**Background**

A rental firm lends farm tractors with forestry cranes for thinning young woods. It needs a stroke harvester head: an attachment that grips a standing tree, fells it, strips its branches in strokes along the stem and cuts it to length. Drivers get one morning's training. Heads are dragged through brash and touch soil and stones.

**Goals**

- Handle stems of 60 to 200 mm and trees of 300 kg, also when leaning 1 m at the centre of weight.
- Place such a tree at 3.5 m outreach.
- Feed at least 450 mm a stroke, out and back in 1.5 s, with 12 kN at the branches anywhere in the stroke.
- Once started, cut through 200 mm in 2.0 s, without daily sharpening.
- Never cut because a branch has stalled the stroke.
- Turn endlessly, follow the falling tree down, and come upright by itself when empty.
- Weigh 267 kg with rotator and link.
- Standing without its rotator, fit 1.0 x 1.0 m of floor and 1.4 m of height.
- Cost less than EUR 9,000 to make.

**Constraints**

- Crane: 25 kN m of net lifting moment; boom tip 80 mm wide with a 25 mm pin.
- Supply: one double-acting circuit for the head, 170 to 200 bar and 40 to 70 l/min, and one for slewing. Times count at 55 l/min, forces at 170 bar. There is no electricity at the boom tip.
- Work is outdoors, in rain, resin and grit.
- Volume: 150 a year.
- The maker is a plate and welding shop with a small machine shop. It has no foundry, its boring head reaches 150 mm deep, and its deburring drum takes pieces up to 300 mm long.

**Design reasoning**

**A blade that may touch the ground**

A 300 kg tree weighs 2.9 kN. Leaning 1 m, it turns about its foot with 2.9 kN m. Everything else is set by what the oil can push, up to 200 bar.

I start with the cut. A chain saw is light and fast, but hirers will run it into soil, and someone must sharpen it. A flat blade pushed across the stem into a hook tolerates dirt. It costs weight, which stays open until the buyer has answered on the mass.

I assume about 90 kN for a 12 mm blade through 200 mm of green wood, to be tested on logs. A bore of 80 mm gives 5,027 mm² x 17 MPa = 85 kN, too little. A bore of 100 over 245 mm takes 1.92 l, or 2.1 s at 55 l/min, too slow. A bore of 90 gives 108 kN and 1.7 s. Its 105/90 barrel sees 131 MPa of hoop stress at 200 bar. The hook's mouth is 236 mm across, and the blade runs 7 mm past its bottom.

The stem lies against a saddle at the top, so a thin stem ends far above the bottom of a fixed hook, and the blade would push it against the grippers. I therefore let the cutter float on two sleeves in a slot. From 50 to 230 mm, the stem's far side moves 90 x (1 + cos 32°) = 166 mm along the blade's way and its centre 48 mm sideways. A slot leaning 15° with 175 mm of travel follows both. The hook then comes up under the stem, and the cutting force closes between blade and hook instead of passing through the frame.

**Pushing far below the slide**

The knives push at a stem that hangs well under its guide. The lowest branch on a 200 mm stem is 443 mm below the beam's axis. A 40 mm bore pushes 21.4 kN at 170 bar and 25.1 at 200, so the slide must take 25.1 x 0.443 = 11.1 kN m.

Two solid 60 mm guide rods side by side would see 262 MPa and weigh 44 kg per metre. A square tube of 90 x 6 sees 227 MPa and weighs 15. I take the tube, in S355, running in a 120 x 6 beam with the cylinder inside, safe from brash. At full stroke 251 mm of overlap remains, with the bronze pads 211 mm apart. The worst pad carries 53 kN, about 21 MPa.

Those pads also rub. With friction of 0.1, the 21.4 kN leaves 21.4 / (1 + 0.2 x 443 / 211) = 15.1 kN at the lowest branch. A 32 mm bore would leave under 10, so 40 stays. The 25 mm rod buckles at about 90 kN over its 657 mm of free length. Out and back takes 1.01 l, or 1.1 s.

**Two pairs of arms, one cylinder design**

Grippers on the frame hold the stem. Two curved knives on the slide, with a fixed one above, close round it. Both pairs use the same pivot spacing, lever length, tie link and 40 mm cylinder, which saves drawings, jigs and spares. At 170 bar the gripper ram gives each arm at most 21.4 kN x 64 mm = 1.4 kN m. I do not trust friction on wet bark against the knives' push, so claws and saddles have 5 mm teeth, bevelled on one face so that the returning slide can draw the stem through. The knives get only 70 bar, 8.8 kN, to follow the bark without digging in.

The claws are wear steel, 15 mm for the near arm and 12 for the far, whose plates pass between the near ones. The knives run one behind the other, 7 mm apart, so that their tips pass. Pivot pins are 25 mm alloy steel in greased bronze bushes; the trunnions and tie links have dry bushes, and the bought rod eyes run steel on steel.

**Falling with the tree**

A tilt cylinder would need its own command and would fight the falling tree. I hang the frame on one free 35 mm pin, with rubber buffers at both ends of 88° of travel. The pin stands ahead of the empty head's centre of weight, so the head swings upright. I estimate 24 N m to start it from level, against about 10 of friction.

A latch holds it upright for felling. A rod on the slide lifts the latch at the end of the return: 766 mm² x 15 MPa = 11.5 kN, 70 mm below the latch's pivot. With friction of 0.35 at tooth and pivot it frees about 26 kN at the tooth, 125 mm from the tilt pin, so some 3.2 kN m. That is too little: a 200 mm stem stands 238 mm ahead of the tilt pin, so the leaning tree turns the head about it with up to 2.9 x 1.24 = 3.6 kN m.

The rotator is bought: 30 kN hanging load against 6 kN, and 900 N m at 250 bar, so 612 at 170. Its axis hangs plumb, so it only has to swing the tree's inertia. The head's oil goes down its shaft, which allows endless turning. Two 12 mm dowels, 56 mm apart, carry its torque into the hanger at 11 kN each.

**One lever, and no cut by accident**

Solenoids would need wires through an endless rotator. Sequence valves do the work from the one circuit: line A shuts the arms, then extends the slide; line B returns blade and slide, then opens the arms.

The cut is the hard part. A valve that opens on line pressure cannot tell a stalled branch from the end of the stroke. So the cut valve has its own pilot line, through a 0.6 mm orifice and a roller valve on the beam. The slide's wall holds that valve shut. Two dips let it open, at 500 mm for crosscutting and at 16 mm, where a stop ends the stroke of the upright head, for felling. A small accumulator delays the cut by an estimated 1.3 to 1.6 s, so the driver can reverse without cutting.

**Made from plate**

At 150 a year and this cost, patterns for a cast frame do not pay. Frame, hanger and arms are laser-cut plate, square tube and turned hubs, welded in jigs with pins through the pivot holes. The 192 mm knife hubs are too deep for the boring head, so they are drilled and reamed in one pass. Plates over 300 mm, except the blade, get their edges broken by hand. Covers and housing are folded. Cylinders are honed tube with turned or milled ends, and the valve block is milled.

Two half-inch hoses bow round the hanger into the valve box. Steel pipes feed the stroke cylinder; the knife and cutter hoses hang in loops for their travel.

The stroke cylinder and grippers go in first, then the cutter, valves and hanger. The slide follows with its pads, then the knives and the rotator. The roller valve goes on after the slide and must come off before it. The valve cover lifts and slides off forwards after four bolts. Before any oil line is opened, line B is worked once to empty the accumulator.

**Check**

- Stems: met by geometry, 50 to 230 mm. Holding 300 kg on the teeth: to be tested.
- Leaning tree: missed by the sum, 3.2 kN m against 3.6. The rod must push farther below the latch's pivot, and the new latch is to be tested, since it rests on friction.
- Outreach: met at 307 kg, to be worked out again with the larger slide and beam. The upright head holds a 200 mm stem 0.31 m ahead of the rotator's axis, so a tree leaning outward has its centre of weight 1.31 m beyond the boom tip: (25 - 2.94 x 1.31) kN m / (607 kg x 9.81) = 3.55 m.
- Stroke: length met, 500 mm. It takes 1.1 s by volume; the time with cushions and valves is to be tested. Push: missed. The oil leaves 15.1 kN at the worst place, less the knives' drag on the bark, which is to be tested, but at 200 bar the weld at the slide's cap would see about 400 MPa, and S355 yields at 355.
- Cut: 1.7 s by volume; the force, and how long the edge lasts, are to be tested.
- No cut on a stall: met from 23 to 493 mm of stroke. Near the felling stop and in the last millimetres only the delay guards it, so there it is missed. Before release, the felling stop and the piston's end stop must themselves free the cut, in place of the dips, and this must be tried on stalled branches.
- Endless turning: met. Following the tree down, and coming upright empty: to be tested.
- Boom tip: met, the bought link's fork is 81 mm inside and takes a 25 mm pin.
- Mass: missed. The pieces add up to about 307 kg, 40 over, and the larger slide and beam will add more. I see no cheap way to lose that, so the buyer must say before release whether a heavier head will do; the outreach allows 21.1 kN m / (3.5 m x 9.81) = 615 kg with the tree, so a head of up to 315.
- Size: met upright, about 880 x 850 x 1,240 mm; that it stands isn't shown. The model has no stand, so its balance must be worked out, or a stand added, before release.
- Rain, resin and grit: paint, rod wipers and greased bushes serve it; wear of the pads and the roller valve is to be tested.
- One morning's training: one lever works the head; to be tried with hirers.
- Cost: not costed, which must be done before release. Plate construction, the shared arm cylinder and the lack of electrics serve it.

Two places need watching. I estimate 600 to 700 MPa in the hook's mouth at a full cut, so it is ground, and gouges must be dressed out. Its life under repeated cuts isn't shown, and must be worked out before release. The weld between slide tube and its 25 mm cap sees an estimated 336 MPa at 21 kN, close to yield, and about 400 at 200 bar, above it. If it tears, knives and stem can fall, so before release the slide needs a larger tube, in a larger beam, worked out for repeated strokes at 200 bar. A wall of 8 mm, the most that fits round the cylinder, would still see about 330 MPa. Each kilogram added to these tubes lies some 0.2 m ahead of the tilt pin and takes 2 N m from the 24 that bring the empty head upright, so the pin must move forward to suit.

The model that follows has neither the larger slide and beam, with the tilt pin moved, nor the new latch, nor the cut's new trigger yet.

design.py (build123d, millimetres) builds the pieces and their assembly, and ends with product, the parts list, where each made piece names the folder of its shop programs. Its other words: bodies: what moves as one, the first standing still; joins: how the copies of a body hold; joints: a tree, each at 0 in the pose drawn; stops: copies that meet at the end of a range; loops: pins that close a linkage; followers: pushed along until they touch; springs: their two ends; cables: drawn only; order: each copy with the way it comes from, and how far; show: about six seconds of the product at work; stands: false if it is held, hung or bolted down; mounted: what a wall, door or bench holds; part_of: the larger machine; yearly: how many are made in a year; spec: the ratings, loads, sizes and flows of such a product; drives: what moves each axis; tools: tool points with their payload; tolerances: datums, sizes and fits that matter, by piece. Part 1 of 4:

FILE: design.py
"""Stroke harvester head with guillotine, lying level: x across, y along the stem toward its top, z up."""
import math
from collections import namedtuple

from build123d import *


# ---------------------------------------------------------------- ways to state a size
UP, DOWN, RIGHT, LEFT, AHEAD, BACK = (0, 0, 1), (0, 0, -1), (1, 0, 0), (-1, 0, 0), (0, 1, 0), (0, -1, 0)
PITCH = {6: 1, 8: 1.25, 10: 1.5, 12: 1.75, 14: 1.5, 16: 2, 20: 2.5, 30: 2}  # M14 and M30 are fine threads
G18, G14, G38, G12, UNF78 = 9.73, 13.16, 16.66, 20.96, 22.23  # ISO 228 pipe threads G1/8, G1/4, G3/8, G1/2; 7/8-14 UNF
PITCH |= {G18: 0.907, G14: 1.337, G38: 1.337, G12: 1.814, UNF78: 1.814}
TAP_DRILL = {6: 5, 8: 6.8, 10: 8.5, 12: 10.2, 14: 12.5, 16: 14, 20: 17.5, 30: 28, G18: 8.8, G14: 11.8, G38: 15.25, G12: 19, UNF78: 20.5}
DRILL_POINT = 0.3  # height of a 118 degree point, by diameter

Bore = namedtuple("Bore", "at along d depth end tap thread ream sink cone", defaults=("through", 0, 0, False, 0, 90))
Round = namedtuple("Round", "outside inside grooves recesses threads", defaults=((), (), (), ()))
Thread = namedtuple("Thread", "male d pitch start end")
Fold = namedtuple("Fold", "a b angle corners slots folds", defaults=((), ()))
Sheet = namedtuple("Sheet", "t radius corners slots folds")
Band = namedtuple("Band", "radius t height sweep")


def tapped(at, along, size, thread, blind=True):
    """A tapped hole; a blind one is drilled three pitches deeper than its thread."""
    return Bore(at, along, TAP_DRILL[size], thread + math.ceil(3 * PITCH[size]) * blind, "point" if blind else "through", size, thread)


def plate_taps(t, size, *places):
    return [tapped((x, y, t), DOWN, size, t, blind=False) for x, y in places]


def plate_bores(t, d, *places, ream=False):
    return [Bore((x, y, t), DOWN, d, t, ream=ream) for x, y in places]


def spanner_holes(radius, z, along, d, depth):
    """Two holes in a face, for a pin spanner."""
    return [Bore((x, 0, z), along, d, depth, "point") for x in (-radius, radius)]


def stepped(start, *steps, edge=1.0, hollow=False):
    """(diameter, z) corners of a stepped shaft or bore from (diameter, end) steps, with every standing edge chamfered."""
    way, corners = (1 if hollow else -1), []
    for k, (d, end) in enumerate(steps):
        stands = [d and (not 0 <= j < len(steps) or (steps[j][0] - d) * way > 2 * edge) for j in (k - 1, k + 1)]
        corners += [(d + 2 * way * edge, start), (d, start + edge)] if stands[0] else [(d, start)]
        corners += [(d, end - edge), (d + 2 * way * edge, end)] if stands[1] else [(d, end)]
        start = end
    return corners


def polar(radius, angle, centre=(0, 0)):
    return centre[0] + radius * math.cos(math.radians(angle)), centre[1] + radius * math.sin(math.radians(angle))


def turned(point, angle, centre=(0, 0)):
    x, y = point[0] - centre[0], point[1] - centre[1]
    return polar(math.hypot(x, y), math.degrees(math.atan2(y, x)) + angle, centre)


def heading(a, b):
    return math.degrees(math.atan2(b[1] - a[1], b[0] - a[0]))


def both_sides(*half):
    """A symmetric outline from its +x half, listed from the bottom up."""
    return [*half, *[(-c[0], *c[1:]) for c in reversed(half)]]


def end_for_end(corners, length):
    return [(length - c[0], *c[1:]) for c in reversed(corners)]


def hole(x, y, d):
    return (x, y), (x, y), d


# ---------------------------------------------------------------- general; heights count from the tilt pin
TILT_HEIGHT = 389  # tilt pin over the tip of the hook
TILT_Y = 15  # the tilt pin stands so far ahead of the empty head's centre of weight that this swings it upright from the level buffers
TILT_AT = (TILT_Y, 0)
WELD_GAP, RUN_FIT, PRESS_FIT = 0.4, 0.05, 0.07  # on the diameter: a boss in a cut hole, a pin in its bush, a bush in its seat
EDGE_BREAK = 0.3  # on the open cut edges of pieces that are too long for the tumbler; brushed by hand before the paint
TILT_DOWN, TILT_UP = -2, 86  # from level: on the level buffers; on the upright buffers
STROKE, CUT_STROKE, FLOAT = 500, 245, 175
FELLING_STROKE = 16  # upright, the felling stop ends the stroke here: the latch is in, and the slide stays under the rotator

# ---------------------------------------------------------------- link and rotator
AXIS_Y = -58  # the rotator hangs over the upright head's centre of weight
SHAFT_D, SHAFT_PIN_Z, HANG_PIN_D = 59, 815, 25  # the trade's 59 mm rotator shaft with its 25 mm pin
SHAFT_END_Z, SHAFT_PORT_Z, FORK_PIN_Z = SHAFT_PIN_Z - 30, SHAFT_PIN_Z + 52, SHAFT_PIN_Z + 301
SHAFT_FLAT = 26
FORK_IN, FORK_OUT, LINK_W, LINK_L, LINK_R = 81, 131, 80, 125, 36  # the link has the same fork as the rotator, for a boom tip 80 wide
CRANE_PIN_Z, CRANE_GRIP = FORK_PIN_Z + LINK_L, FORK_OUT + 1
STATOR = [(60, 890), (104, 890), (128, 907), (128, 917), (164, 917), (164, 957), (140, 957), (140, 997), (168, 997), (162, 1019), (120, 1025), (112, 1063), (0, 1063), (0, 986), (60, 986),
          (60, 950), (85, 950), (85, 930), (60, 930)]
SHAFT_STEPS = [(SHAFT_D, 930), (84, 950), (SHAFT_D, 985)]
STATOR_PORTS = [(56, y, 1041) for y in (-39, -13, 13, 39)]
STATOR_PORT_L, STATOR_PORT_RISE = 42, 35
HOOP_R, HOOP_BAR, HOOP_OUT, HOOP_RISE = 92, 16, 62, 14

# ---------------------------------------------------------------- hanger
HANGER_T, SIDE_T, HANGER_IN, HANGER_TOP = 15, 12, 106, 735
HANGER_OUT = HANGER_IN + SIDE_T
LEVEL_X, LEVEL_Z, LEVEL_H, LEVEL_EDGE, LEVEL_PAD_T = 129, 135, 30, -44, 10  # the buffers that take the falling tree, and their pads on the hanger's rear edges
HANGER_SIDE = [(TILT_Y - 42, -42, 40), (TILT_Y + 42, -42, 40), (TILT_Y + 42, 25, 30), (33, 75, 60), (11, 324, 20), (-91, 462, 20), (-91, 535, 20), (-66, 601, 40), (-8, HANGER_TOP, 6),
               (-137, HANGER_TOP, 6), (-173, 640, 20), (-169, 433, 20), (-62, 303, 20), (LEVEL_EDGE, 170), (LEVEL_EDGE, 100)]
EYE, EYE_HOLE = [(42, -6), (72, -6, 11), (72, 18, 11), (42, 18)], hole(59, 6, 12)  # about the tilt pin
CLAMP_Y, CLAMP_Z, CLAMP_SCREWS, CLAMP_H = -6, 115, 33, 36  # DIN 3015-1 clamp, group 3
HANGER_SIDE_HOLES = plate_taps(SIDE_T, 6, (CLAMP_Y - CLAMP_SCREWS / 2, CLAMP_Z), (CLAMP_Y + CLAMP_SCREWS / 2, CLAMP_Z))
TOP_BACK, TOP_FRONT = AXIS_Y - 60, AXIS_Y + 46
SLEEVE_D, SLEEVE_H, SLEEVE_FLOOR = 90, 110, 45
SLEEVE_SCREWS = [polar(32, 45 + 90 * k) for k in range(4)]
SLEEVE_DOWELS, DOWEL_D, DOWEL_L = [(28, 0), (-28, 0)], 12, 30  # carry the rotator's torque; top and sleeve are bolted together for reaming, before the paint, and stay a pair
TOP_HOLES = plate_bores(HANGER_T, 13.5, *SLEEVE_SCREWS) + plate_bores(HANGER_T, DOWEL_D, *SLEEVE_DOWELS, ream=True)
FELLING_T = 20
FELLING_STOP = both_sides((56, -54, 20), (56, 46, 30), (26, 100, 12))  # about the rotator's axis, welded round its outside; its tongue catches the slide from 75 degrees up
FELLING_SLOTS = [((x, y), (x, -y), 28) for x, y in SLEEVE_SCREWS[:2]]  # each opens the way to two sleeve bolts, and for the reamer to a dowel hole
SLEEVE = Round(stepped(0, (SLEEVE_D, SLEEVE_H), edge=2), stepped(0, (0, SLEEVE_FLOOR), (SHAFT_D + 0.3, SLEEVE_H), edge=1.5, hollow=True))
SLEEVE_HOLES = [Bore((SLEEVE_D / 2, 0, SHAFT_PIN_Z - HANGER_TOP), LEFT, HANG_PIN_D, SLEEVE_D, ream=True), *[tapped((x, y, 0), UP, 12, 26) for x, y in SLEEVE_SCREWS],
                *[Bore((x, y, 0), UP, DOWEL_D, 18, "point", ream=True) for x, y in SLEEVE_DOWELS]]
CROSS_T, CROSS_Y, CROSS_LOW, CROSS_KNEE, LEG_W = 8, -161, 555, 649, 37
BUFFER_X, BUFFER_Z, BUFFER_D, BUFFER_H = 28, 587, 50, 50
STIFFENER_Z, STIFFENER_W = 615, 30  # backs the cross plate against the buffers
CROSS_HALF, LIP = HANGER_IN - 0.2, [(0, 0), (55, 0), (55, 26, 6), (0, 26, 6)]
LEG = [(0, 0), (LEG_W, 0), (LEG_W, 66), (0, 66)]
CROSS_PLATE = Sheet(CROSS_T, 10, both_sides((25, 565, 8), (CROSS_HALF - 58, CROSS_LOW), (CROSS_HALF, CROSS_LOW), (CROSS_HALF, CROSS_KNEE), (CROSS_HALF - LEG_W, CROSS_KNEE), (CROSS_HALF - LEG_W, 627, 18)),
                    [hole(x, BUFFER_Z, 11) for x in (-BUFFER_X, BUFFER_X)],
                    [*[Fold((x, CROSS_LOW), (x + 55, CROSS_LOW), 90, LIP) for x in (-CROSS_HALF, CROSS_HALF - 55)],
                     *[Fold((x, CROSS_KNEE), (x - LEG_W, CROSS_KNEE), -22, LEG) for x in (CROSS_HALF, LEG_W - CROSS_HALF)]])
TILT_D, BOSS_D, BOSS_IN = 35, 55, 72
BOSS_OUT, LOCK_PIN_X = HANGER_OUT + 8, -86
BOSS_L = BOSS_OUT - BOSS_IN
BOSS = Round(stepped(0, (BOSS_D, BOSS_L)), stepped(0, (TILT_D, BOSS_L), hollow=True))
LOCK_BOSS_HOLES = [Bore((0, BOSS_D / 2, -LOCK_PIN_X - BOSS_IN), BACK, 10, BOSS_D)]
TILT_PIN = Round(stepped(-BOSS_OUT, (TILT_D - RUN_FIT, BOSS_OUT), edge=1.5))
TILT_PIN_HOLES = [tapped((0, 0, BOSS_OUT), DOWN, 10, 10)._replace(depth=96), Bore((0, TILT_D / 2, 34), BACK, 4, TILT_D), Bore((0, TILT_D / 2, LOCK_PIN_X), BACK, 10, TILT_D)]

# ---------------------------------------------------------------- arms: grippers and knives share pivots, levers, link and cylinder
PIVOT_X, PIVOT_Z, PIVOT_D, HUB_D, HUB_BORE, RING_R = 100, -95, 25, 48, 28, 34
HUB_HOLE = [(0, 0, HUB_D + WELD_GAP)]
GRIP_Y, KNIFE_Y = -144, 618  # the planes of the two cylinders
GRIP_SHUT, KNIFE_SHUT = 0, 10
ARM_OPEN, ARM_SHUT = -46, 40  # the link opens the far arm to 56, so that a stem of 230 passes between it and the hook; shut, the knives press on a stem of 50
SADDLE_Z, JAW_R, JAW_CENTRE, TIP_ANGLE = -138, 115, (-105, -66), 260
SADDLE_CENTRE = (0, SADDLE_Z - JAW_R)
TOOTH_H, TOOTH_HALF, TOOTH_BEVEL, TOOTH_BEVEL_W = 5, 3, 30, 4.5  # teeth hold the stem against the knives; their bevel lets it be drawn back
CLAW_TEETH, SADDLE_TEETH = range(264, 337, 8), range(70, 111, 8)  # degrees round the jaw
LEVER, LEVER_R, FAR_CRANK_R = polar(64, 86), 26, 52
NEAR_CRANK, FAR_CRANK, CRANK_END_R = polar(56, 240), polar(FAR_CRANK_R, 120), 22
LINK_CENTRES = math.hypot(2 * PIVOT_X + NEAR_CRANK[0] + FAR_CRANK[0], NEAR_CRANK[1] - FAR_CRANK[1])
ARM_T, NEAR_IN, FAR_T, FAR_IN = 15, 28, 12, 11  # plates: thickness, and inner face from the cylinder's plane
NEAR_OUT, HUB_FRONT = NEAR_IN + ARM_T, 63
GRIP_HUB_L, KNIFE_HUB_L, BUSH_L = 107, 192, 25  # ISO 3547 bushes 25 x 28 in each end
GRIP_HUB = Round(stepped(0, (HUB_D, GRIP_HUB_L)), stepped(0, (HUB_BORE, GRIP_HUB_L), hollow=True))
KNIFE_HUB = Round(stepped(0, (HUB_D, KNIFE_HUB_L)), stepped(0, (HUB_BORE, KNIFE_HUB_L), hollow=True))
CLAW = [(*LEVER, LEVER_R), (0, 0, RING_R), (*polar(JAW_R + 7, TIP_ANGLE + 3, JAW_CENTRE), 8), (-42, -118, 110)]
LINK_STUD_D, LINK_PIN_D, ROD_PIN_D = 28, 25, 16
TRUNNION_D, TRUNNION_SEAT, TRUNNION_FLOOR, TRUNNION_BUSH_L, KEY_D, KEY_L, KEY_OFFSET = 25, 28, 15, 12, 5, 36, 12.9  # a spring pin lies in each trunnion's groove
KEY_AT = (LEVER[0], LEVER[1] + KEY_OFFSET)
KEY_FLAT_X, KEY_FLAT_Y = KEY_AT[0] + KEY_L / 2 + 1, KEY_AT[1] - KEY_D  # a flat in the eye's rim, square to the spring pin, starts the drill
NEAR_HOLES = [Bore((KEY_FLAT_X, KEY_AT[1], ARM_T / 2), LEFT, KEY_D, 45), *plate_bores(ARM_T, LINK_STUD_D + 0.1, NEAR_CRANK)]
TRUNNION_HOLES = plate_bores(ARM_T, TRUNNION_D, LEVER, ream=True)
TRUNNION = Round(stepped(TRUNNION_FLOOR + 0.2 - NEAR_OUT, (TRUNNION_D - RUN_FIT, 0), edge=0.5), grooves=[(20.6, -10.1, -4.9)])
PULL_HOLE = [tapped((0, 0, 0), DOWN, 6, 7)]
FAR_HOLES = plate_bores(FAR_T, ROD_PIN_D, LEVER, ream=True)
CRANK_HOLES = plate_bores(ARM_T, LINK_STUD_D + 0.1, FAR_CRANK)
TIE_HOLES = plate_bores(ARM_T, LINK_STUD_D, (0, 0), (LINK_CENTRES, 0), ream=True)
LINK_STUD = Round(stepped(0, (LINK_STUD_D, ARM_T + 1), (LINK_PIN_D - RUN_FIT, 35), edge=0.5), grooves=[(23.9, 31.2, 32.5)])  # DIN 471 groove
ROD_PIN_CLIP = FAR_IN + FAR_T + 0.2
ROD_PIN = Round(stepped(-27, (ROD_PIN_D - RUN_FIT, 27), edge=0.5), grooves=[(15.2, -ROD_PIN_CLIP - 1.1, -ROD_PIN_CLIP), (15.2, ROD_PIN_CLIP, ROD_PIN_CLIP + 1.1)])
PLATE_T, FLAG_T, FLAG_STUD, FLAG_REACH, FLAG_ANGLE = 15, 8, 20, 42, 135
FRONT_T = 12  # the knife carrier's front plate
PIN_BOSS_L = 15
PIN_BOSS = Round(stepped(0, (46, PIN_BOSS_L), edge=2), stepped(0, (PIVOT_D, PIN_BOSS_L), hollow=True))
GRIP_PIN, KNIFE_PIN = [Round(stepped(-span - PLATE_T - PIN_BOSS_L - 2, (PIVOT_D - RUN_FIT, 0), (FLAG_STUD, FLAG_T + 4))) for span in (GRIP_HUB_L + PLATE_T, KNIFE_HUB_L + FRONT_T)]
PIVOT_PIN_HOLES = [tapped((0, 0, FLAG_T + 4), DOWN, 6, 8)._replace(depth=58), Bore((0, PIVOT_D / 2, -44), BACK, 3, PIVOT_D)]
PIVOTS = [(PIVOT_X, PIVOT_Z), (-PIVOT_X, PIVOT_Z)]
FLAG_SCREWS = [(side * x, z) for side in (1, -1) for x, z in [polar(FLAG_REACH, FLAG_ANGLE, PIVOTS[0])]]
PIVOT_HOLES = plate_bores(PLATE_T, PIVOT_D, *PIVOTS, ream=True)
FLAG_HOLES = plate_taps(PLATE_T, 10, *FLAG_SCREWS)
FRONT_PIVOT_HOLES, FRONT_FLAG_HOLES = plate_bores(FRONT_T, PIVOT_D, *PIVOTS, ream=True), plate_taps(FRONT_T, 10, *FLAG_SCREWS)
KNIFE_T, KNIFE_LAND, KNIFE_BEVEL, HEEL_FROM, HEEL_TO, RIB_T = 8, 0.5, 30, 345, 381, 25  # the heel ends on the hub
KNIFE_W, KNIFE_GAP = 40, 7  # one knife runs behind the other, so that the tips pass
KNIFE_BLADE = Band(JAW_R, KNIFE_T, KNIFE_W, HEEL_FROM - TIP_ANGLE)
KNIFE_HEEL = Band(JAW_R, KNIFE_T, 82, HEEL_TO - HEEL_FROM)
FIXED_KNIFE = Band(JAW_R, KNIFE_T, 45, 60)
GUSSET_T, GUSSET_X, GUSSET_TOP, GUSSET_L = 12, 18.1, 15.9, 116  # the sloping back of a knife arm, from its hub to its rib, close behind the heel
RIB_RING_R = 38
KNIFE_RIB = [(0, 0, RIB_RING_R), (*polar(JAW_R + 15, TIP_ANGLE + 3, JAW_CENTRE), 8), (-56, -96, 116)]

# ---------------------------------------------------------------- cylinders; each lies along its own z
SEAL_SQUEEZE = 0.15  # of a seal's section
CAP_D, CAP_THREAD, CAP_RELIEF, CAP_FLOOR = 60, 14, 17.5, 26.5
SEAL_NOSE_D, SEAL_NOSE_L, CAP_O_RING = 46, CAP_FLOOR - CAP_RELIEF, (49.2, 20, 22.8)  # an O-ring 46 x 2 in each cap seals on the barrel's nose
BORE, BARREL_D, ARM_ROD_D, STROKE_ROD_D, PISTON_L, PISTON_PLAY, SEAL_ROOT = 40, 50, 20, 25, 16, 0.2, 32
LAND_PLAY, WIPER_LIP = 0.4, 2.5  # rods run in bushes and clear the steel lands; wiper housings to ISO 6195 C
HEAD_D, HEAD_HALF, HEAD_NOSE, ARM_BARREL_END, EYE_L, ARM_ROD_L, ARM_NOSE = 55, 18, 40, 224, 64, 235, 14
ARM_GUIDE = (23, -23, -11)  # seat, from, to
ARM_HEAD = Round(stepped(-HEAD_NOSE, (40, -HEAD_HALF), (HEAD_D, HEAD_HALF), (BORE - 0.1, HEAD_HALF + 3)),
                 stepped(-HEAD_NOSE, (ARM_ROD_D + WIPER_LIP, -36), (ARM_ROD_D + LAND_PLAY, ARM_GUIDE[1]), (ARM_GUIDE[0], ARM_GUIDE[2] + 1), (24.6, HEAD_HALF + 3), edge=0.5, hollow=True),
                 recesses=[(26, -38, -34), (26, -31, -26)])
HEAD_PORT = HEAD_D / 2 - 2.5
ARM_HEAD_HOLES = [Bore((0, HEAD_D / 2, 0), BACK, 20, 2.5, "flat"), tapped((0, HEAD_PORT, 0), BACK, G14, 15, blind=False),
                  *[Bore((side * HEAD_D / 2, 0, 0), (-side, 0, 0), TRUNNION_SEAT, HEAD_D / 2 - TRUNNION_FLOOR, "flat", ream=True) for side in (1, -1)]]


def weld_bevel(corners, root, width):
    """A round's corners with its first edge bevelled down to the root diameter, for a full-depth weld."""
    (_, z), (d, _) = corners[:2]
    return [(root, z), (d, z + width), *corners[2:]]


def cap_thread(end):
    return [Thread(True, BARREL_D, 1.5, end - SEAL_NOSE_L, end - CAP_FLOOR - 3)]


ARM_BARREL = Round(weld_bevel(stepped(HEAD_HALF, (BARREL_D, ARM_BARREL_END - SEAL_NOSE_L), (SEAL_NOSE_D, ARM_BARREL_END)), BORE + 3, 3.5),
                   stepped(HEAD_HALF, (BORE, ARM_BARREL_END), hollow=True), threads=cap_thread(ARM_BARREL_END))
CAP_L, CAP_PORT_Z, CAP_PORT, CAP_LOCK_Z = CAP_FLOOR + 22.5, CAP_FLOOR + 11, CAP_D / 2 - 2.5, 7
CAP_AT = ARM_BARREL_END - CAP_FLOOR
CAP_MOUTH = [(BARREL_D, CAP_RELIEF), (SEAL_NOSE_D + 0.1, CAP_FLOOR)]
CAP_SCREW = dict(recesses=[(BARREL_D + 1, CAP_THREAD, CAP_RELIEF), CAP_O_RING], threads=[Thread(False, BARREL_D, 1.5, 0, CAP_THREAD)])
ARM_CAP = Round(stepped(0, (CAP_D, CAP_L)), stepped(0, *CAP_MOUTH, (0, CAP_L), edge=0.5, hollow=True), **CAP_SCREW)
ARM_CAP_HOLES = [tapped((0, 0, CAP_L), DOWN, 8, 13), Bore((0, CAP_D / 2, CAP_PORT_Z), BACK, 20, 2.5, "flat"),
                 tapped((0, CAP_PORT, CAP_PORT_Z), BACK, G14, 10)._replace(depth=17, end="flat"), Bore((0, 14, CAP_FLOOR), UP, 5, 9, "point")]
CAP_LOCK_HOLES = [tapped((CAP_D / 2, 0, CAP_LOCK_Z), LEFT, 6, 6, blind=False), *spanner_holes(21, CAP_L, DOWN, 6, 8)]  # turned back until the port is on top, and locked
ARM_ROD = Round(stepped(-22, (16, 0), (ARM_ROD_D, ARM_ROD_L), (14, ARM_ROD_L + 17)), grooves=[(13, -4, 0), (11.5, ARM_ROD_L, ARM_ROD_L + 3)],
                threads=[Thread(True, 16, 2, -22, -4), Thread(True, 14, 1.5, ARM_ROD_L + 17, ARM_ROD_L + 3)])
STOP_BOSS = 2  # keeps a piston off the port in its cylinder's floor; all pistons are tapped blind, so that no oil passes the thread
ARM_PISTON = Round(stepped(-ARM_NOSE, (22, 0), (BORE - PISTON_PLAY, PISTON_L), (14, PISTON_L + STOP_BOSS), edge=0.5), grooves=[(SEAL_ROOT, 5, 11)])
ARM_PISTON_HOLES = [tapped((0, 0, -ARM_NOSE), UP, 14, 20), *spanner_holes(11.5, PISTON_L, DOWN, 4, 4)]
GUARD_T, GUARD_L = 5, 107
GUARD = Sheet(GUARD_T, 5, [(-29, -29), (31, -29), (31, 28, 12), (14, 50, 8), (-29, 50)], [hole(0, 0, 9)],
              [Fold((-29, 50), (-29, -23), 90, [(0, 0), (73, 0), (73, 60, 20), (52, GUARD_L, 6), (0, GUARD_L, 6)]),
               Fold((-23, -29), (31, -29), 90, [(0, 0), (54, 0), (54, GUARD_L, 6), (20, GUARD_L, 6), (0, 70, 20)])])

# ---------------------------------------------------------------- frame
BEAM, BEAM_WALL, BEAM_Z, BEAM_END = 120, 6, 105, 607
BEAM_LOW, BEAM_TOP = BEAM_Z - BEAM / 2, BEAM_Z + BEAM / 2
GRIP_FRONT = GRIP_Y + HUB_FRONT + 1  # the frame plates' inner faces
GRIP_REAR = GRIP_FRONT - GRIP_HUB_L - 2
FLOOR_Y, FLOOR_T = GRIP_REAR - PLATE_T, 12
SIDES = [0, 90, 180, 270]
PAD_W, PAD_L, PAD_T, SHIM_T, PAD_SCREWS = 88, 40, 7.8, 1, (-22, 22)  # pads reach to the tubes' corners; shims of 0.5 to 2 are picked to leave 0.4 of play
PAD_Y, PAD_LIP, PAD_BAR_T = BEAM_END - PAD_L / 2, 4, 12  # a mouth pad's lip stops on the beam's end
GREASE_Y = 376  # over the tail pads at full stroke; the slide is brushed with grease for the mouth pads
COVER_FOOT_SCREWS, FOOT_BAR_T = [(-28, 82), (28, 82)], 10
FOOT_BAR_HOLES = plate_taps(FOOT_BAR_T, 8, *COVER_FOOT_SCREWS)
ANCHOR_T, STROKE_PORT_Z, STROKE_PORT_X = 10, 33.5, (-6, 26)
STROKE_PORT_Y = FLOOR_Y + ANCHOR_T + STROKE_PORT_Z
RUB_Y, RUB_T, RUB_STRIP_T, RUB_SCREWS = (190, 315), 5, 10, [(210, 118), (295, 118)]  # the bright plate and the black strip beside the release rod
TRIP_SIDE, TRIP_Y, TRIP_HOLE_D, TRIP_SCREWS = 270, 420, 25, (-20, 20)  # the trip valve stands on the beam's -x wall, ahead of the tail pads at full stroke
TWIN_CLAMP_Y, TWIN_CLAMP_H, TWIN_CLAMP_HOSES, PILOT_HOSE_D, PILOT_HOSE_H = 160, 30, (-10, 10), 12, 15  # a DIN 3015-3 clamp holds its two hoses


def wall(side, across, y):
    """A place on the beam's wall (side 0 is its top) in the beam's own axes, and the way into it."""
    return (*turned((across, BEAM / 2), side), y), (*turned((0, -1), side), 0)


BEAM_HOLES = [Bore(*wall(side, x, PAD_Y), 6.6, BEAM_WALL, sink=13.6) for side in SIDES for x in PAD_SCREWS]
BEAM_HOLES += [Bore(*wall(0, -x, STROKE_PORT_Y), 24, BEAM_WALL) for x in STROKE_PORT_X]
BEAM_HOLES += [tapped(*wall(side, 0, GREASE_Y), 6, BEAM_WALL, blind=False) for side in (0, 180)]
BEAM_HOLES += [tapped(*wall(90, z - BEAM_Z, y), 6, BEAM_WALL, blind=False) for y, z in RUB_SCREWS]
TRIP_FIXINGS = [*[(x, TRIP_Y) for x in TRIP_SCREWS], (0, TWIN_CLAMP_Y)]
BEAM_HOLES += [Bore(*wall(TRIP_SIDE, 0, TRIP_Y), TRIP_HOLE_D, BEAM_WALL), *[tapped(*wall(TRIP_SIDE, *at), 6, BEAM_WALL, blind=False) for at in TRIP_FIXINGS]]
RUB_STRIP_Z = (105, 131)
RUB_STRIP_HOLES = [Bore((y, z, RUB_STRIP_T), DOWN, 6.6, RUB_STRIP_T, sink=13.6) for y, z in RUB_SCREWS]
LUG_R, NOTCH = 36, BEAM / 2 + 0.2
JAW_FOOT = [(48, SADDLE_Z - 12), (PIVOT_X + LUG_R, SADDLE_Z + 4, 34), (PIVOT_X + LUG_R, -62, 30)]
REAR_PLATE = both_sides(*JAW_FOOT, (78, 15, 30), (78, 90, 5), (NOTCH, 90), (NOTCH, BEAM_LOW, 8))
FRONT_PLATE = both_sides(*JAW_FOOT, (82, 15, 30), (82, 100, 8), (NOTCH, 100), (NOTCH, BEAM_LOW, 8))
EAR_T, EAR_Y = 20, LEVEL_EDGE - LEVEL_PAD_T - LEVEL_H - 5.4  # the level buffers stand 2 degrees off their pads
EAR = [(BEAM / 2, 112), (LEVEL_X + 25, LEVEL_Z - 25, 24), (LEVEL_X + 25, LEVEL_Z + 25, 24), (BEAM / 2, LEVEL_Z + 25)]
EAR_HOLES = plate_taps(EAR_T, 10, (LEVEL_X, LEVEL_Z))
BRACE_Y, BRACE_T = 75, 12
BRACE = both_sides((36, 20, 20), (100, -14, 4), (100, 10, 4), (50, BEAM_LOW, 10))
TILT_LUG_X, TILT_TUBE_D, TILT_TUBE_L, TILT_BORE = 30, 60, 2 * BOSS_IN - 2, 39  # ISO 3547 bushes 35 x 39
TILT_LUG = [(GRIP_FRONT + PLATE_T, -112), (-48, -112, 6), (0, -46, 30), (TILT_Y + 45, -40, 40), (BRACE_Y, 22), (BRACE_Y, BEAM_LOW), (GRIP_FRONT + PLATE_T, BEAM_LOW)]
TILT_TUBE = Round(stepped(0, (TILT_TUBE_D, TILT_TUBE_L)), stepped(0, (TILT_BORE, TILT_TUBE_L), hollow=True))
HOLDER_X, HOLDER_T, HOLDER_BOLTS = 36, 8, [(262, 188), (332, 188)]  # takes the rods that shorten the stroke for firewood
HOLDER = [(240, BEAM_TOP), (354, BEAM_TOP), (348, 204, 14), (246, 204, 14)]
SPACER_D, SPACER_WALL = 18, 3

# ---------------------------------------------------------------- tilt lock: the slide's rod lifts the latch in the last 15 mm of the return
# The tooth pulls through the latch's pivot, 122 from the tilt pin. At 150 bar the rod frees 3.2 kN m with friction 0.35.
LATCH_AT, LATCH_T, LATCH_X, LATCH_LIFT = (125, 122), 15, 85, 12
TOOTH_Y, TOOTH_TOP, BACKLASH, SECTOR_R = 50, 131, 1, 40
SECTOR = [(30, -24), (96, 62, 20), (63, 125, 10), (TOOTH_Y, TOOTH_TOP), (TOOTH_Y, 108, 8), (TILT_Y - 28, 26)]  # ramp, tooth and back, as the upright frame meets them
LATCH_PIN_D, STUD_FOOT_D, DOUBLER_T = 25, 44, 10
DOUBLER = [(86, 62, 6), (170, 62, 6), (170, 160, 6), (86, 160, 6)]
LATCH_FACE, ROD_Z, SPRING_Z, SPRING_L, SPRING_D, SPRING_WIRE = LATCH_AT[0] + 12, 52, 156, 70, 24, 3
SPRING_COILS, SPRING_FREE = 10, 90
LATCH_MID = LATCH_X + LATCH_T / 2
LATCH_NOSE = [(48, 157, 16), (20, 148, 5), (36, 120, 3), (TOOTH_Y - BACKLASH, 120, 1), (TOOTH_Y - BACKLASH, 137, 2), (85, 118, 40), (106, 100, 10)]  # as it lies behind the tooth
LATCH = [*[(*turned(c, -LATCH_LIFT, LATCH_AT), c[2]) for c in LATCH_NOSE], (116, 40, 5), (LATCH_FACE, 40, 3), (LATCH_FACE, 97, 4), (150, 108, 10), (150, 134, 10), (LATCH_FACE, 141, 2),
         (LATCH_FACE, SPRING_Z - 4.5), (LATCH_FACE + 14, SPRING_Z - 4.5, 3), (LATCH_FACE + 14, SPRING_Z + 4.5, 3), (LATCH_FACE, SPRING_Z + 4.5), (LATCH_FACE, 170, 2), (118, 170, 6), (106, 156, 12)]
LATCH_HOLES = plate_bores(LATCH_T, LATCH_PIN_D, LATCH_AT, ream=True)
LATCH_CLIP = LATCH_X + LATCH_T + 0.2
LATCH_STUD = Round(stepped(BEAM / 2, (STUD_FOOT_D, LATCH_X - 0.2), (LATCH_PIN_D - RUN_FIT, LATCH_CLIP + 3.6), edge=0.5), grooves=[(23.9, LATCH_CLIP, LATCH_CLIP + 1.3)])  # DIN 471 groove
LATCH_STOP_D, LATCH_STOP_X = 14, BEAM / 2 + DOUBLER_T
LATCH_STOP_AT, LATCH_STOP_L = turned((LATCH_FACE + LATCH_STOP_D / 2, 78), LATCH_LIFT, LATCH_AT), LATCH_X + LATCH_T - LATCH_STOP_X
SPRING_LUG_Y, SPRING_LUG_T = LATCH_FACE + SPRING_L, 15
SPRING_LUG = [(BEAM / 2, 134), (104, 142, 8), (104, 170, 8), (BEAM / 2, 160)]
SPRING_LUG_HOLES = plate_taps(SPRING_LUG_T, 12, (LATCH_MID, SPRING_Z))

# ---------------------------------------------------------------- slide and knife carrier
SLIDE, SLIDE_WALL, SLIDE_TAIL, SLIDE_END, SLIDE_CAP_T = 90, 6, -144, 620, 25  # 250 of overlap is left at full stroke; the thick cap spreads the knives' moment round the tube's weld
SLIDE_CAP_HOLES = plate_bores(SLIDE_CAP_T, 18, (0, BEAM_Z))
TAIL_PAD_Y, SEAM_W, SEAM_H = SLIDE_TAIL + PAD_L / 2, 14, 1.5  # a channel in each tail pad clears the beam's seam and holds grease
SLIDE_HOLES = [tapped((*turned((x, SLIDE / 2), side), TAIL_PAD_Y), (*turned((0, -1), side), 0), 6, SLIDE_WALL, blind=False) for side in SIDES for x in PAD_SCREWS]
CUT_AT, DIP_D, DIP_RIM, DIP_DRAIN_D = (FELLING_STROKE, STROKE), 25, 0.2, 8  # at these two strokes the trip valve's roller sinks into a dip in the slide's wall, the cone of a drill's point with its rim dressed
SLIDE_HOLES += [Bore((*turned((0, SLIDE / 2), TRIP_SIDE), TRIP_Y - stroke), (*turned((0, -1), TRIP_SIDE), 0), d, depth, end)
                for stroke in CUT_AT for d, depth, end in ((DIP_D, DIP_RIM, "point"), (DIP_DRAIN_D, SLIDE_WALL, "through"))]
PAD_HOLES = [tapped((x, PAD_L / 2, PAD_T - PAD_BAR_T), DOWN, 6, PAD_T, blind=False) for x in PAD_SCREWS]
PAD_WEAR = 1.3  # the screw heads lie this far under a tail pad's face
TAIL_PAD_HOLES = [Bore((x, 0, PAD_T), DOWN, 6.6, PAD_T, sink=13.6 + 2 * PAD_WEAR) for x in PAD_SCREWS]
KNIFE_FRONT = KNIFE_Y + HUB_FRONT + 1
KNIFE_REAR = KNIFE_FRONT - KNIFE_HUB_L - 2
NEAR_KNIFE_Y = KNIFE_REAR + 3
FAR_KNIFE_Y = NEAR_KNIFE_Y + KNIFE_W + KNIFE_GAP
NEAR_RIB_Z, FAR_RIB_Z = KNIFE_Y - NEAR_KNIFE_Y - RIB_T, FAR_KNIFE_Y - KNIFE_Y  # along each arm's own axis
CHEEK_X, CHEEK_T, DECK_Z, DECK_T, SLIDE_TOP, WEB_T = 70, 8, 30, 10, BEAM_Z + SLIDE / 2 + 10, 12  # the cap stands over the tube, for a fillet all round
CHEEK = [(KNIFE_REAR, DECK_Z), (KNIFE_FRONT, DECK_Z), (KNIFE_FRONT, 85), (SLIDE_END + SLIDE_CAP_T + 2, SLIDE_TOP, 6), (KNIFE_REAR, SLIDE_TOP, 6)]
WEB = [(KNIFE_REAR, SADDLE_Z + 3), (575, SADDLE_Z + 3, 10), (588, -110, 10), (588, DECK_Z), (KNIFE_REAR, DECK_Z)]
STRUT_BOLTS, STRUT_NOSE = [(530, -44), (566, -44)], KNIFE_FRONT - 0.2  # a bolted strut takes the fixed knife's thrust to the rear plate, under the tie link
STRUT = [(KNIFE_REAR, SADDLE_Z + 3), (STRUT_NOSE, SADDLE_Z + 3), (STRUT_NOSE, -121), (620, -121, 20), (582, -100, 20), (582, -30, 10), (514, -30, 10), (KNIFE_REAR, -90)]
WEB_HOLES, STRUT_HOLES = plate_taps(WEB_T, 12, *STRUT_BOLTS), plate_bores(WEB_T, 12.2, *STRUT_BOLTS)
GUIDE_AT, GUIDE, GUIDE_WALL, GUIDE_TAIL = (-76, -4), 40, 3, 215
TAB_T, TAB_CLAMP_Y = 6, GUIDE_TAIL - 21
TAB_HOLES = plate_taps(TAB_T, 6, *[(x, TAB_CLAMP_Y) for x in (-CLAMP_SCREWS / 2, CLAMP_SCREWS / 2)])
CARRIER_REAR = both_sides(*JAW_FOOT[:2], (PIVOT_X + LUG_R, 28, 14), (112, 72, 10), (96, 96, 8), (BEAM / 2 + 3, 96), (BEAM / 2 + 3, BEAM_LOW - 3, 8))
CARRIER_FRONT = both_sides(*JAW_FOOT, (96, 10, 30), (CHEEK_X + CHEEK_T + 6, 85, 10))
SOCKET_L = 40
SOCKET = Round(stepped(0, (28, SOCKET_L)), stepped(0, (16, SOCKET_L), edge=0.5, hollow=True), threads=[Thread(False, 16, 2, SOCKET_L, 0)])
RELEASE_L = KNIFE_REAR - PLATE_T - 12 - LATCH_FACE
RELEASE_ROD = Round(stepped(0, (16, RELEASE_L), edge=1.5), threads=[Thread(True, 16, 2, RELEASE_L, RELEASE_L - 46)])

# ---------------------------------------------------------------- stroke cylinder 40/25 x 500, inside the beam
BASE_W, BASE_L, SPIGOT_D, SPIGOT_L = 80, 48, 46, 3
SPEAR_D, SPEAR_L, SPEAR_BORE_L = 20, 9, 16  # cushions the return: the piston's spear shuts the way to the port
LAND_L, LAND_TAPER, STROKE_PISTON_L = 40, 10, 72  # cushions the way out: the piston's tapered land runs over the feed hole
BASE_Y = FLOOR_Y + ANCHOR_T
BARREL_Y = BASE_Y + BASE_L - SPIGOT_L
STROKE_BARREL_L = STROKE + STROKE_PISTON_L
PIPE_D, PIPE_WALL, PIPE_R, PIPE_ANGLE, FEED_Z = 12, 1.5, 37, 225, STROKE + 24  # the pipe clears the barrel's weld, and is silver-brazed in its sockets
PIPE_AT, PIPE_SEAT, FEED_T, FEED_PORT = polar(PIPE_R, PIPE_ANGLE), 8, 25, 16
PIPE_L = FEED_Z - FEED_PORT - SPIGOT_L + 2 * PIPE_SEAT
STROKE_BASE_HOLES = [tapped((0, 0, 0), UP, 16, 20)._replace(depth=23, end="flat"), Bore((0, 0, BASE_L), DOWN, SPIGOT_D, SPIGOT_L, "flat"),
                     Bore((0, 0, BASE_L - SPIGOT_L), DOWN, SPEAR_D + PISTON_PLAY, SPEAR_BORE_L, "flat", ream=True),
                     Bore((*PIPE_AT, BASE_L), DOWN, PIPE_D + 0.1, PIPE_SEAT, "flat"), Bore((*PIPE_AT, BASE_L), DOWN, 9, 14, "point"),
                     *[tapped((-x, BASE_W / 2, STROKE_PORT_Z), BACK, G38, 13)._replace(depth=17, end="flat") for x in STROKE_PORT_X],
                     *[Bore((-x, BASE_W / 2, STROKE_PORT_Z), BACK, 9, depth, "point") for x, depth in zip(STROKE_PORT_X, (38, 67))]]
STROKE_BARREL = Round(stepped(0, (SPIGOT_D - 0.2, SPIGOT_L), (BARREL_D, STROKE_BARREL_L - SEAL_NOSE_L), (SEAL_NOSE_D, STROKE_BARREL_L)), stepped(0, (BORE, STROKE_BARREL_L), hollow=True),
                      threads=cap_thread(STROKE_BARREL_L))
STROKE_BARREL_HOLES = [Bore((BARREL_D / 2, 0, FEED_Z), LEFT, 9, 7)]
FEED_BLOCK = [(20, -11), (41, -11, 2), (47, -5, 2), (47, 5, 2), (41, 11, 2), (20, 11)]  # saddled on the barrel; its roof clears the slide's corner
FEED_HOLES = [Bore((BARREL_D / 2 - 1, 0, FEED_PORT), RIGHT, 9, 15, "point"), Bore((PIPE_R, 0, 0), UP, PIPE_D + 0.1, PIPE_SEAT, "point"), Bore((PIPE_R, 0, 0), UP, 8, FEED_PORT, "point")]
GLAND_L, STROKE_GUIDE = 66, (28, CAP_FLOOR + 0.5, CAP_FLOOR + 20.5)
STROKE_GLAND = Round(stepped(0, (CAP_D, GLAND_L)),
                     stepped(0, *CAP_MOUTH, (STROKE_GUIDE[0], STROKE_GUIDE[2]), (STROKE_ROD_D + LAND_PLAY, 62), (STROKE_ROD_D + WIPER_LIP, GLAND_L), edge=0.5, hollow=True),
                     recesses=[*CAP_SCREW["recesses"], (31, 50, 56), (31, 60, 64)], threads=CAP_SCREW["threads"])
STROKE_GLAND_HOLES = spanner_holes(23, GLAND_L, DOWN, 6, 8)
STROKE_PISTON = Round([(SPEAR_D - 1.6, -SPEAR_L), (SPEAR_D - 0.6, 0.5 - SPEAR_L), (SPEAR_D, -4), (SPEAR_D, 0), (BORE - 1.2, 0), (BORE - PISTON_PLAY, 0.5), (BORE - PISTON_PLAY, LAND_L - LAND_TAPER),
                       (BORE - 0.8, LAND_L), (35, LAND_L), (35, STROKE_PISTON_L - 0.5), (34, STROKE_PISTON_L)], grooves=ARM_PISTON.grooves)
STROKE_PISTON_HOLES = [tapped((0, 0, STROKE_PISTON_L), DOWN, 20, 36), *spanner_holes(13, 0, UP, 4, 3)]
STROKE_ROD_Y = BARREL_Y + STROKE_PISTON_L
STROKE_ROD = Round(stepped(-32, (20, 0), (STROKE_ROD_D, SLIDE_END - STROKE_ROD_Y), edge=0.5), grooves=[(16.8, -5, 0)], threads=[Thread(True, 20, PITCH[20], -32, -5)])
STROKE_ROD_HOLES = [tapped((0, 0, SLIDE_END - STROKE_ROD_Y), DOWN, 16, 28)]

# ---------------------------------------------------------------- guillotine, in its own axes: v across toward the hook, u from the stem up its cylinder
CUTTER_ANGLE, CUTTER_Z = 32, -220
MOUNT_T, BRIDGE_T, SLIP, RAIL_W, RAIL_H, HOOK_T, BLADE_T = 20, 20, 0.5, 24, 50, 25, 12
MOUNT_Y = FLOOR_Y - FLOOR_T - MOUNT_T
BRIDGE_Y = MOUNT_Y - SLIP
HOOK_Y = BRIDGE_Y - BRIDGE_T - RAIL_H
BLADE_Y = HOOK_Y + SLIP + BLADE_T / 2
CUTTER_HALF, BLADE_HALF, BLADE_EDGE, BLADE_BEVEL, RAIL_U, CROTCH_U = 141, 133, 94, 20, (110, 398), 396
REBATE_W, REBATE_H = BLADE_HALF + SLIP - CUTTER_HALF + RAIL_W, BLADE_T + 2 * SLIP
HOOK_CENTRE, HOOK_R, MOUTH_CENTRE, MOUTH_R, RIM_FROM, RIM_TO = (20, 10), 192, (-16, -26), 118, -99, 44
MOUTH_STOCK = 0.3  # ground off the hook's mouth, which is in tension at every cut, with the laser's scores and hard skin
RIM = Band(HOOK_R + 0.2, 12, 50, RIM_TO - RIM_FROM)
CUT_BORE, CUT_BARREL_D, CUT_ROD_D, CUT_THREAD = 90, 105, 45, 95
HOUSING_T, HOUSING_HALF, HOUSING_U, WINDOW_U = 8, 61, (360, 797), 400
HOOK_STRIP = [(-CUTTER_HALF, 0), (CUTTER_HALF, 0), (CUTTER_HALF, 430, 20), (122, 515, 10), (HOUSING_HALF + 0.5, 515), (HOUSING_HALF + 0.5, WINDOW_U, 3), (24, WINDOW_U), (24, 110, 8), (-24, 110, 8), (-24, WINDOW_U),
              (-HOUSING_HALF - 0.5, WINDOW_U, 3), (-HOUSING_HALF - 0.5, 515), (-116, 515, 10), (-CUTTER_HALF, 400, 20)]
HOOK_MOUTH = [(MOUTH_CENTRE[0], MOUTH_CENTRE[1] + MOUTH_R), (-CUTTER_HALF, 104), (-CUTTER_HALF, 220), (-220, 220), (-220, -220), (-14, -220), (-28, -130)]
HOUSING_BOLTS, HOUSING_BOLT_V = [(399, 20), (439, 12), (474, 12)], 89  # u, thread
HOOK_HOLES = [tap for u, size in HOUSING_BOLTS for tap in plate_taps(HOOK_T, size, (HOUSING_BOLT_V, u), (-HOUSING_BOLT_V, u))]
SPINE_W, SPINE_T, CROSS_RIB_T, CROSS_RIB_U = 60, 20, 12, (114, 295)
RIB_NOTCH_HALF, RIB_NOTCH_H = SPINE_W / 2 + 0.5, SPINE_T + 1.5  # clears the thickest spine, so that the rib stands on the hook plate
CROSS_RIB = both_sides((RIB_NOTCH_HALF, RIB_NOTCH_H), (RIB_NOTCH_HALF, 0), (130, 0), (130, 22, 6), (50, 34, 20))
PUSH_U, PUSH_L, CUT_SCREW, CUT_SCREW_L = 358, 42, 30, 24  # the rod is screwed into the blade's block and into the piston
BLADE = both_sides((BLADE_HALF, BLADE_EDGE), (BLADE_HALF, 492, 12), (70, 492, 8), (70, CROTCH_U, 6), (CUT_ROD_D / 2 + 0.1, CROTCH_U), (CUT_ROD_D / 2 + 0.1, PUSH_U))
DOG_AT, DOG_D, DOG_L, DOG_SEAT = (56, 350), 26, 32, 19  # on the blade's return it meets the keeper and draws the floating cutter home
DOG = Round(stepped(0, (DOG_D, DOG_L)), stepped(0, (13, DOG_SEAT), (19, DOG_L), edge=0.5, hollow=True))
BLADE_HOLES = plate_taps(BLADE_T, 12, (-DOG_AT[0], DOG_AT[1]))
PUSH_BLOCK = Round(stepped(0, (CUT_ROD_D, PUSH_L)))
PUSH_HOLES = [tapped((0, 0, PUSH_L), DOWN, CUT_SCREW, CUT_SCREW_L + 3)._replace(end="flat")]

# Two sleeves in a slot carry the cutter. The slot leans so that the bottom of the hook comes under every stem from 50 to 230, and the cutting force passes by the frame
FLOAT_LEAN, MOUNT_AT, MOUNT_PITCH, MOUNT_SLEEVE_D, PILOT_D, PILOT_L, KEEPER_T = 15, (10, 368), 70, 36, 26, 8, 15
MOUNT_BOLTS = [polar(MOUNT_PITCH, 270 - FLOAT_LEAN, MOUNT_AT), MOUNT_AT]
MOUNT_SLOT = (polar(MOUNT_PITCH + FLOAT, 270 - FLOAT_LEAN, MOUNT_AT), MOUNT_AT, MOUNT_SLEEVE_D + 2 * SLIP)
MOUNT_PAD = [(*MOUNT_BOLTS[0], 30), (85, 300, 30), (*MOUNT_AT, 30)]
MOUNT_HOLES = plate_bores(MOUNT_T, PILOT_D + 0.5, *MOUNT_BOLTS)
MOUNT_GRIP, SLEEVE_FOOT_D = BRIDGE_T + 2 * SLIP, 30
MOUNT_SLEEVE = Round(stepped(-PILOT_L, (PILOT_D, 0), (MOUNT_SLEEVE_D, MOUNT_GRIP), (SLEEVE_FOOT_D, MOUNT_GRIP + KEEPER_T)), stepped(-PILOT_L, (20, MOUNT_GRIP + KEEPER_T), edge=0.5, hollow=True),
                     threads=[Thread(False, 20, PITCH[20], -PILOT_L, MOUNT_GRIP + KEEPER_T)])
KEEPER_TOE = DOG_AT[1] + DOG_D / 2 + 2  # the piston is home 2 mm before the dog could jam
KEEPER = [(-47, 270, 20), (15, 270, 20), (40, KEEPER_TOE, 4), (110, KEEPER_TOE, 4), (110, CROTCH_U, 6), (-14, CROTCH_U, 20)]
BRIDGE_WINDOW = hole(-85, 310, 60)  # lightens the bridge where neither pad nor keeper runs
# cylinder 90/45 x 245
GLAND_FLANGE, CUT_GLAND_L, CUT_NOSE, CUT_PISTON_L, CUT_BASE_L, CUT_FEED_Z = 8, 44, 15, 27, 39, 51
CUT_MOUTH_U = WINDOW_U + GLAND_FLANGE  # the gland bears on the hook plate and the bridge, which take the pull of the return
CUT_PISTON_U = CUT_MOUTH_U + CUT_GLAND_L + CUT_STROKE
CUT_BARREL_L = CUT_GLAND_L + CUT_STROKE + CUT_NOSE + CUT_PISTON_L + 4
CUT_BASE_U = CUT_MOUTH_U + CUT_BARREL_L
SEAM_ROOT, SEAM_HALF = CUT_BORE + 3, 4  # barrel and base meet in a V, which is welded full on the spigot and dressed flush
CUT_BARREL = Round([*stepped(0, (CUT_BARREL_D, CUT_BARREL_L))[:2], (CUT_BARREL_D, CUT_BARREL_L - SEAM_HALF), (SEAM_ROOT, CUT_BARREL_L)],
                   stepped(0, (CUT_THREAD, 22), (CUT_BORE, CUT_BARREL_L), hollow=True), recesses=[(CUT_THREAD + 1, 18, 22)], threads=[Thread(False, CUT_THREAD, 2, 0, 18)])
CUT_BARREL_HOLES = [Bore((0, CUT_BARREL_D / 2, CUT_FEED_Z), BACK, 12, 9)]
CUT_GUIDE = (50, CUT_GLAND_L - 20.5, CUT_GLAND_L - 0.5)
GLAND_GROOVE_D, GLAND_RING_Z, GLAND_RING_W, BACK_UP_T = 85.2, 31, 4, 1.4  # an O-ring 84 x 3, with a back-up ring on the side away from the oil
SCARF_ANGLE, SCARF_GAP = 45, 0.5  # the back-up ring's cut
CUT_GLAND = Round(stepped(-GLAND_FLANGE, (CUT_BARREL_D, 0), (CUT_THREAD, 20), (CUT_BORE - 0.1, CUT_GLAND_L)),
                  stepped(-GLAND_FLANGE, (CUT_ROD_D + 3, -3), (CUT_ROD_D + LAND_PLAY, CUT_GUIDE[1]), (CUT_GUIDE[0], CUT_GLAND_L), edge=0.5, hollow=True),
                  [(92, 0, 4), (GLAND_GROOVE_D, GLAND_RING_Z - BACK_UP_T, GLAND_RING_Z + GLAND_RING_W)], [(53, -6, -1), (55, 8, 16)], [Thread(True, CUT_THREAD, 2, 20, 4)])
CUT_GLAND_HOLES = spanner_holes(38, -GLAND_FLANGE, UP, 8, 10)
CUT_PISTON_BACK = CUT_NOSE + CUT_PISTON_L - STOP_BOSS
CUT_PISTON = Round(stepped(0, (66, CUT_NOSE), (CUT_BORE - PISTON_PLAY, CUT_PISTON_BACK), (44, CUT_PISTON_BACK + STOP_BOSS), edge=0.5), grooves=[(78, 24, 32)])
CUT_PISTON_HOLES = [tapped((0, 0, 0), UP, CUT_SCREW, CUT_SCREW_L + 3)._replace(end="flat"), *spanner_holes(30, CUT_PISTON_BACK, DOWN, 6, 8)]
CUT_ROD_L = CUT_PISTON_U - PUSH_U - PUSH_L
CUT_ROD = Round(stepped(-CUT_SCREW_L, (CUT_SCREW, 0), (CUT_ROD_D, CUT_ROD_L), (CUT_SCREW, CUT_ROD_L + CUT_SCREW_L)), grooves=[(27, -4, 0), (27, CUT_ROD_L, CUT_ROD_L + 4)],
                threads=[Thread(True, CUT_SCREW, 2, -CUT_SCREW_L, -4), Thread(True, CUT_SCREW, 2, CUT_ROD_L + CUT_SCREW_L, CUT_ROD_L + 4)])
CUT_BASE = Round([(CUT_BORE - 2.2, -4), (CUT_BORE - 0.2, -3), (CUT_BORE - 0.2, 0), (SEAM_ROOT, 0), (CUT_BARREL_D, SEAM_HALF), *stepped(0, (CUT_BARREL_D, CUT_BASE_L))[2:]])
CUT_BASE_PORT, CUT_PORT_Z = CUT_BARREL_D / 2 - 2, 25
CUT_PORT_U = CUT_BASE_U + CUT_PORT_Z
CUT_BASE_HOLES = [Bore((0, CUT_BARREL_D / 2, CUT_PORT_Z), BACK, 25, 2, "flat"), tapped((0, CUT_BASE_PORT, CUT_PORT_Z), BACK, G38, 13)._replace(depth=24, end="flat"),
                  Bore((0, 32, -4), UP, 10, CUT_PORT_Z, "point"), tapped((0, -CUT_BARREL_D / 2, CUT_PORT_Z), AHEAD, 12, 18)]
PORT_BOSS_L = 16
PORT_BOSS = Round(stepped(0, (26, PORT_BOSS_L), edge=0.5), stepped(0, (G38, PORT_BOSS_L), edge=0.5, hollow=True), threads=[Thread(False, G38, PITCH[G38], PORT_BOSS_L, 0)])
HOUSING_R, HOUSING_L = 10, HOUSING_U[1] - HOUSING_U[0]
HOUSING_FLAT, HOUSING_Y = HOUSING_HALF - HOUSING_T - HOUSING_R, BLADE_Y - CUT_BARREL_D / 2 - HOUSING_T
WALL_LOW, WALL_HIGH, WALL_STEP = HOOK_Y - HOOK_T - HOUSING_Y - HOUSING_T - HOUSING_R - 0.2, 96, WINDOW_U + 3 - HOUSING_U[0]
HOUSING_WALL = [(0, 0), (HOUSING_L, 0), (HOUSING_L, WALL_HIGH, 6), (WALL_STEP, WALL_HIGH, 10), (WALL_STEP, WALL_LOW), (0, WALL_LOW)]
HOUSING = Sheet(HOUSING_T, HOUSING_R, both_sides(*[(HOUSING_FLAT, u) for u in HOUSING_U]), [hole(0, CUT_PORT_U, 13.5)],
                [Fold((HOUSING_FLAT, HOUSING_U[0]), (HOUSING_FLAT, HOUSING_U[1]), 90, end_for_end(HOUSING_WALL, HOUSING_L)),
                 Fold((-HOUSING_FLAT, HOUSING_U[1]), (-HOUSING_FLAT, HOUSING_U[0]), 90, HOUSING_WALL)])
WALL_TOP = HOUSING_Y + HOUSING_T + HOUSING_R + WALL_HIGH
LUG_T = 12
HOUSING_LUG = [(HOUSING_HALF, 372), (114, 376, 16), (110, 496, 12), (HOUSING_HALF, 500)]
SHIELD_HOLE, GROMMET_D = (725, -132), 44  # u, y
SHIELD = [(520, -322), (735, -322, 10), (775, -180, 60), (775, -95, 35), (680, -85, 40), (590, -135, 30)]

# ---------------------------------------------------------------- valve box
TRAY_T, TRAY_HALF, TRAY_LOW, TRAY_HIGH, TAB_HALF, TAB_TOP = 4, 135, 162, 452, 86, 471
TRAY_Y = FLOOR_Y - FLOOR_T - TRAY_T
TRAY_BOLTS = [(-70, 190), (70, 190), (-70, 458), (70, 458)]
TRAY_H, TRAY_D, LEDGE_H, LEDGE_W = TRAY_HIGH - TRAY_LOW, 106, 125, 36
TRAY_SIDE = [(0, 0), (TRAY_H, 0), (TRAY_H, 5), (LEDGE_H + 4, TRAY_D), (0, TRAY_D)]
KEY_SLOT = [hole(190, 46, 13), hole(184, 26, 13), ((190, 46), (184, 26), 6), hole(64, 60, 13)]  # for a key to reach the valves
T_SLOT = [((0, 335), (0, 412), 7), ((-26, 335), (26, 335), 7), hole(0, 412, 13), hole(-26, 335, 13), hole(26, 335, 13)]
WINDOW_Y, WINDOW_Z, WINDOW_D = -188, 215, 30  # for the cutter's return hose
LEDGE = [(0, 0), (LEDGE_H, 0), (LEDGE_H, LEDGE_W, 4), (0, LEDGE_W, 4)]
TRAY = Sheet(TRAY_T, 4, both_sides((TRAY_HALF, TRAY_LOW), (TRAY_HALF, TRAY_HIGH), (TAB_HALF, TRAY_HIGH), (TAB_HALF, TAB_TOP, 4)), [*T_SLOT, *[hole(x, z, 11) for x, z in TRAY_BOLTS]],
             [Fold((TRAY_HALF, TRAY_LOW), (TRAY_HALF, TRAY_HIGH), 90, end_for_end(TRAY_SIDE, TRAY_H), [hole(TRAY_HIGH - WINDOW_Z, WINDOW_Y - TRAY_Y - 2 * TRAY_T, WINDOW_D)],
                   [Fold((TRAY_H, TRAY_D), (TRAY_H - LEDGE_H, TRAY_D), 90, LEDGE)]),
              Fold((-TRAY_HALF, TRAY_HIGH), (-TRAY_HALF, TRAY_LOW), 90, TRAY_SIDE, KEY_SLOT, [Fold((LEDGE_H, TRAY_D), (0, TRAY_D), 90, LEDGE)])])
FLOOR = [(-110, 30, 20), (TRAY_HALF, 30, 4), (TRAY_HALF - 1, 310, 10), (TAB_HALF, 370, 10), (TAB_HALF, TAB_TOP, 4), (-TAB_HALF, TAB_TOP, 4), (-TAB_HALF, 370, 10), (1 - TRAY_HALF, 310, 10),
         (1 - TRAY_HALF, TRAY_LOW - 3), (-224, 118, 24), (-190, -8, 24)]
COVER_T, COVER_HALF, COVER_TOP, COVER_FRONT, COVER_SLOPE, COVER_SLANT = 3, 92, 479, 62, 52, 140
COVER_BEND, COVER_BACK = 2 * COVER_T, TRAY_Y - COVER_T  # outer radius; outer face of the rear flange
COVER_KNEE = COVER_FRONT - COVER_BEND - COVER_SLANT * math.cos(math.radians(COVER_SLOPE))
COVER_DROP = COVER_TOP - COVER_BEND - COVER_SLANT * math.sin(math.radians(COVER_SLOPE)) - BEAM_TOP - FOOT_BAR_T - COVER_BEND
COVER_W = 2 * COVER_HALF


def strip(length, start=0, end=COVER_W):
    return [(start, 0), (end, 0), (end, length), (start, length)]


COVER_FOOT = Fold((COVER_W, COVER_DROP), (0, COVER_DROP), -90, strip(30), [hole(COVER_HALF + x, y - COVER_FRONT - COVER_T, 9) for x, y in COVER_FOOT_SCREWS])
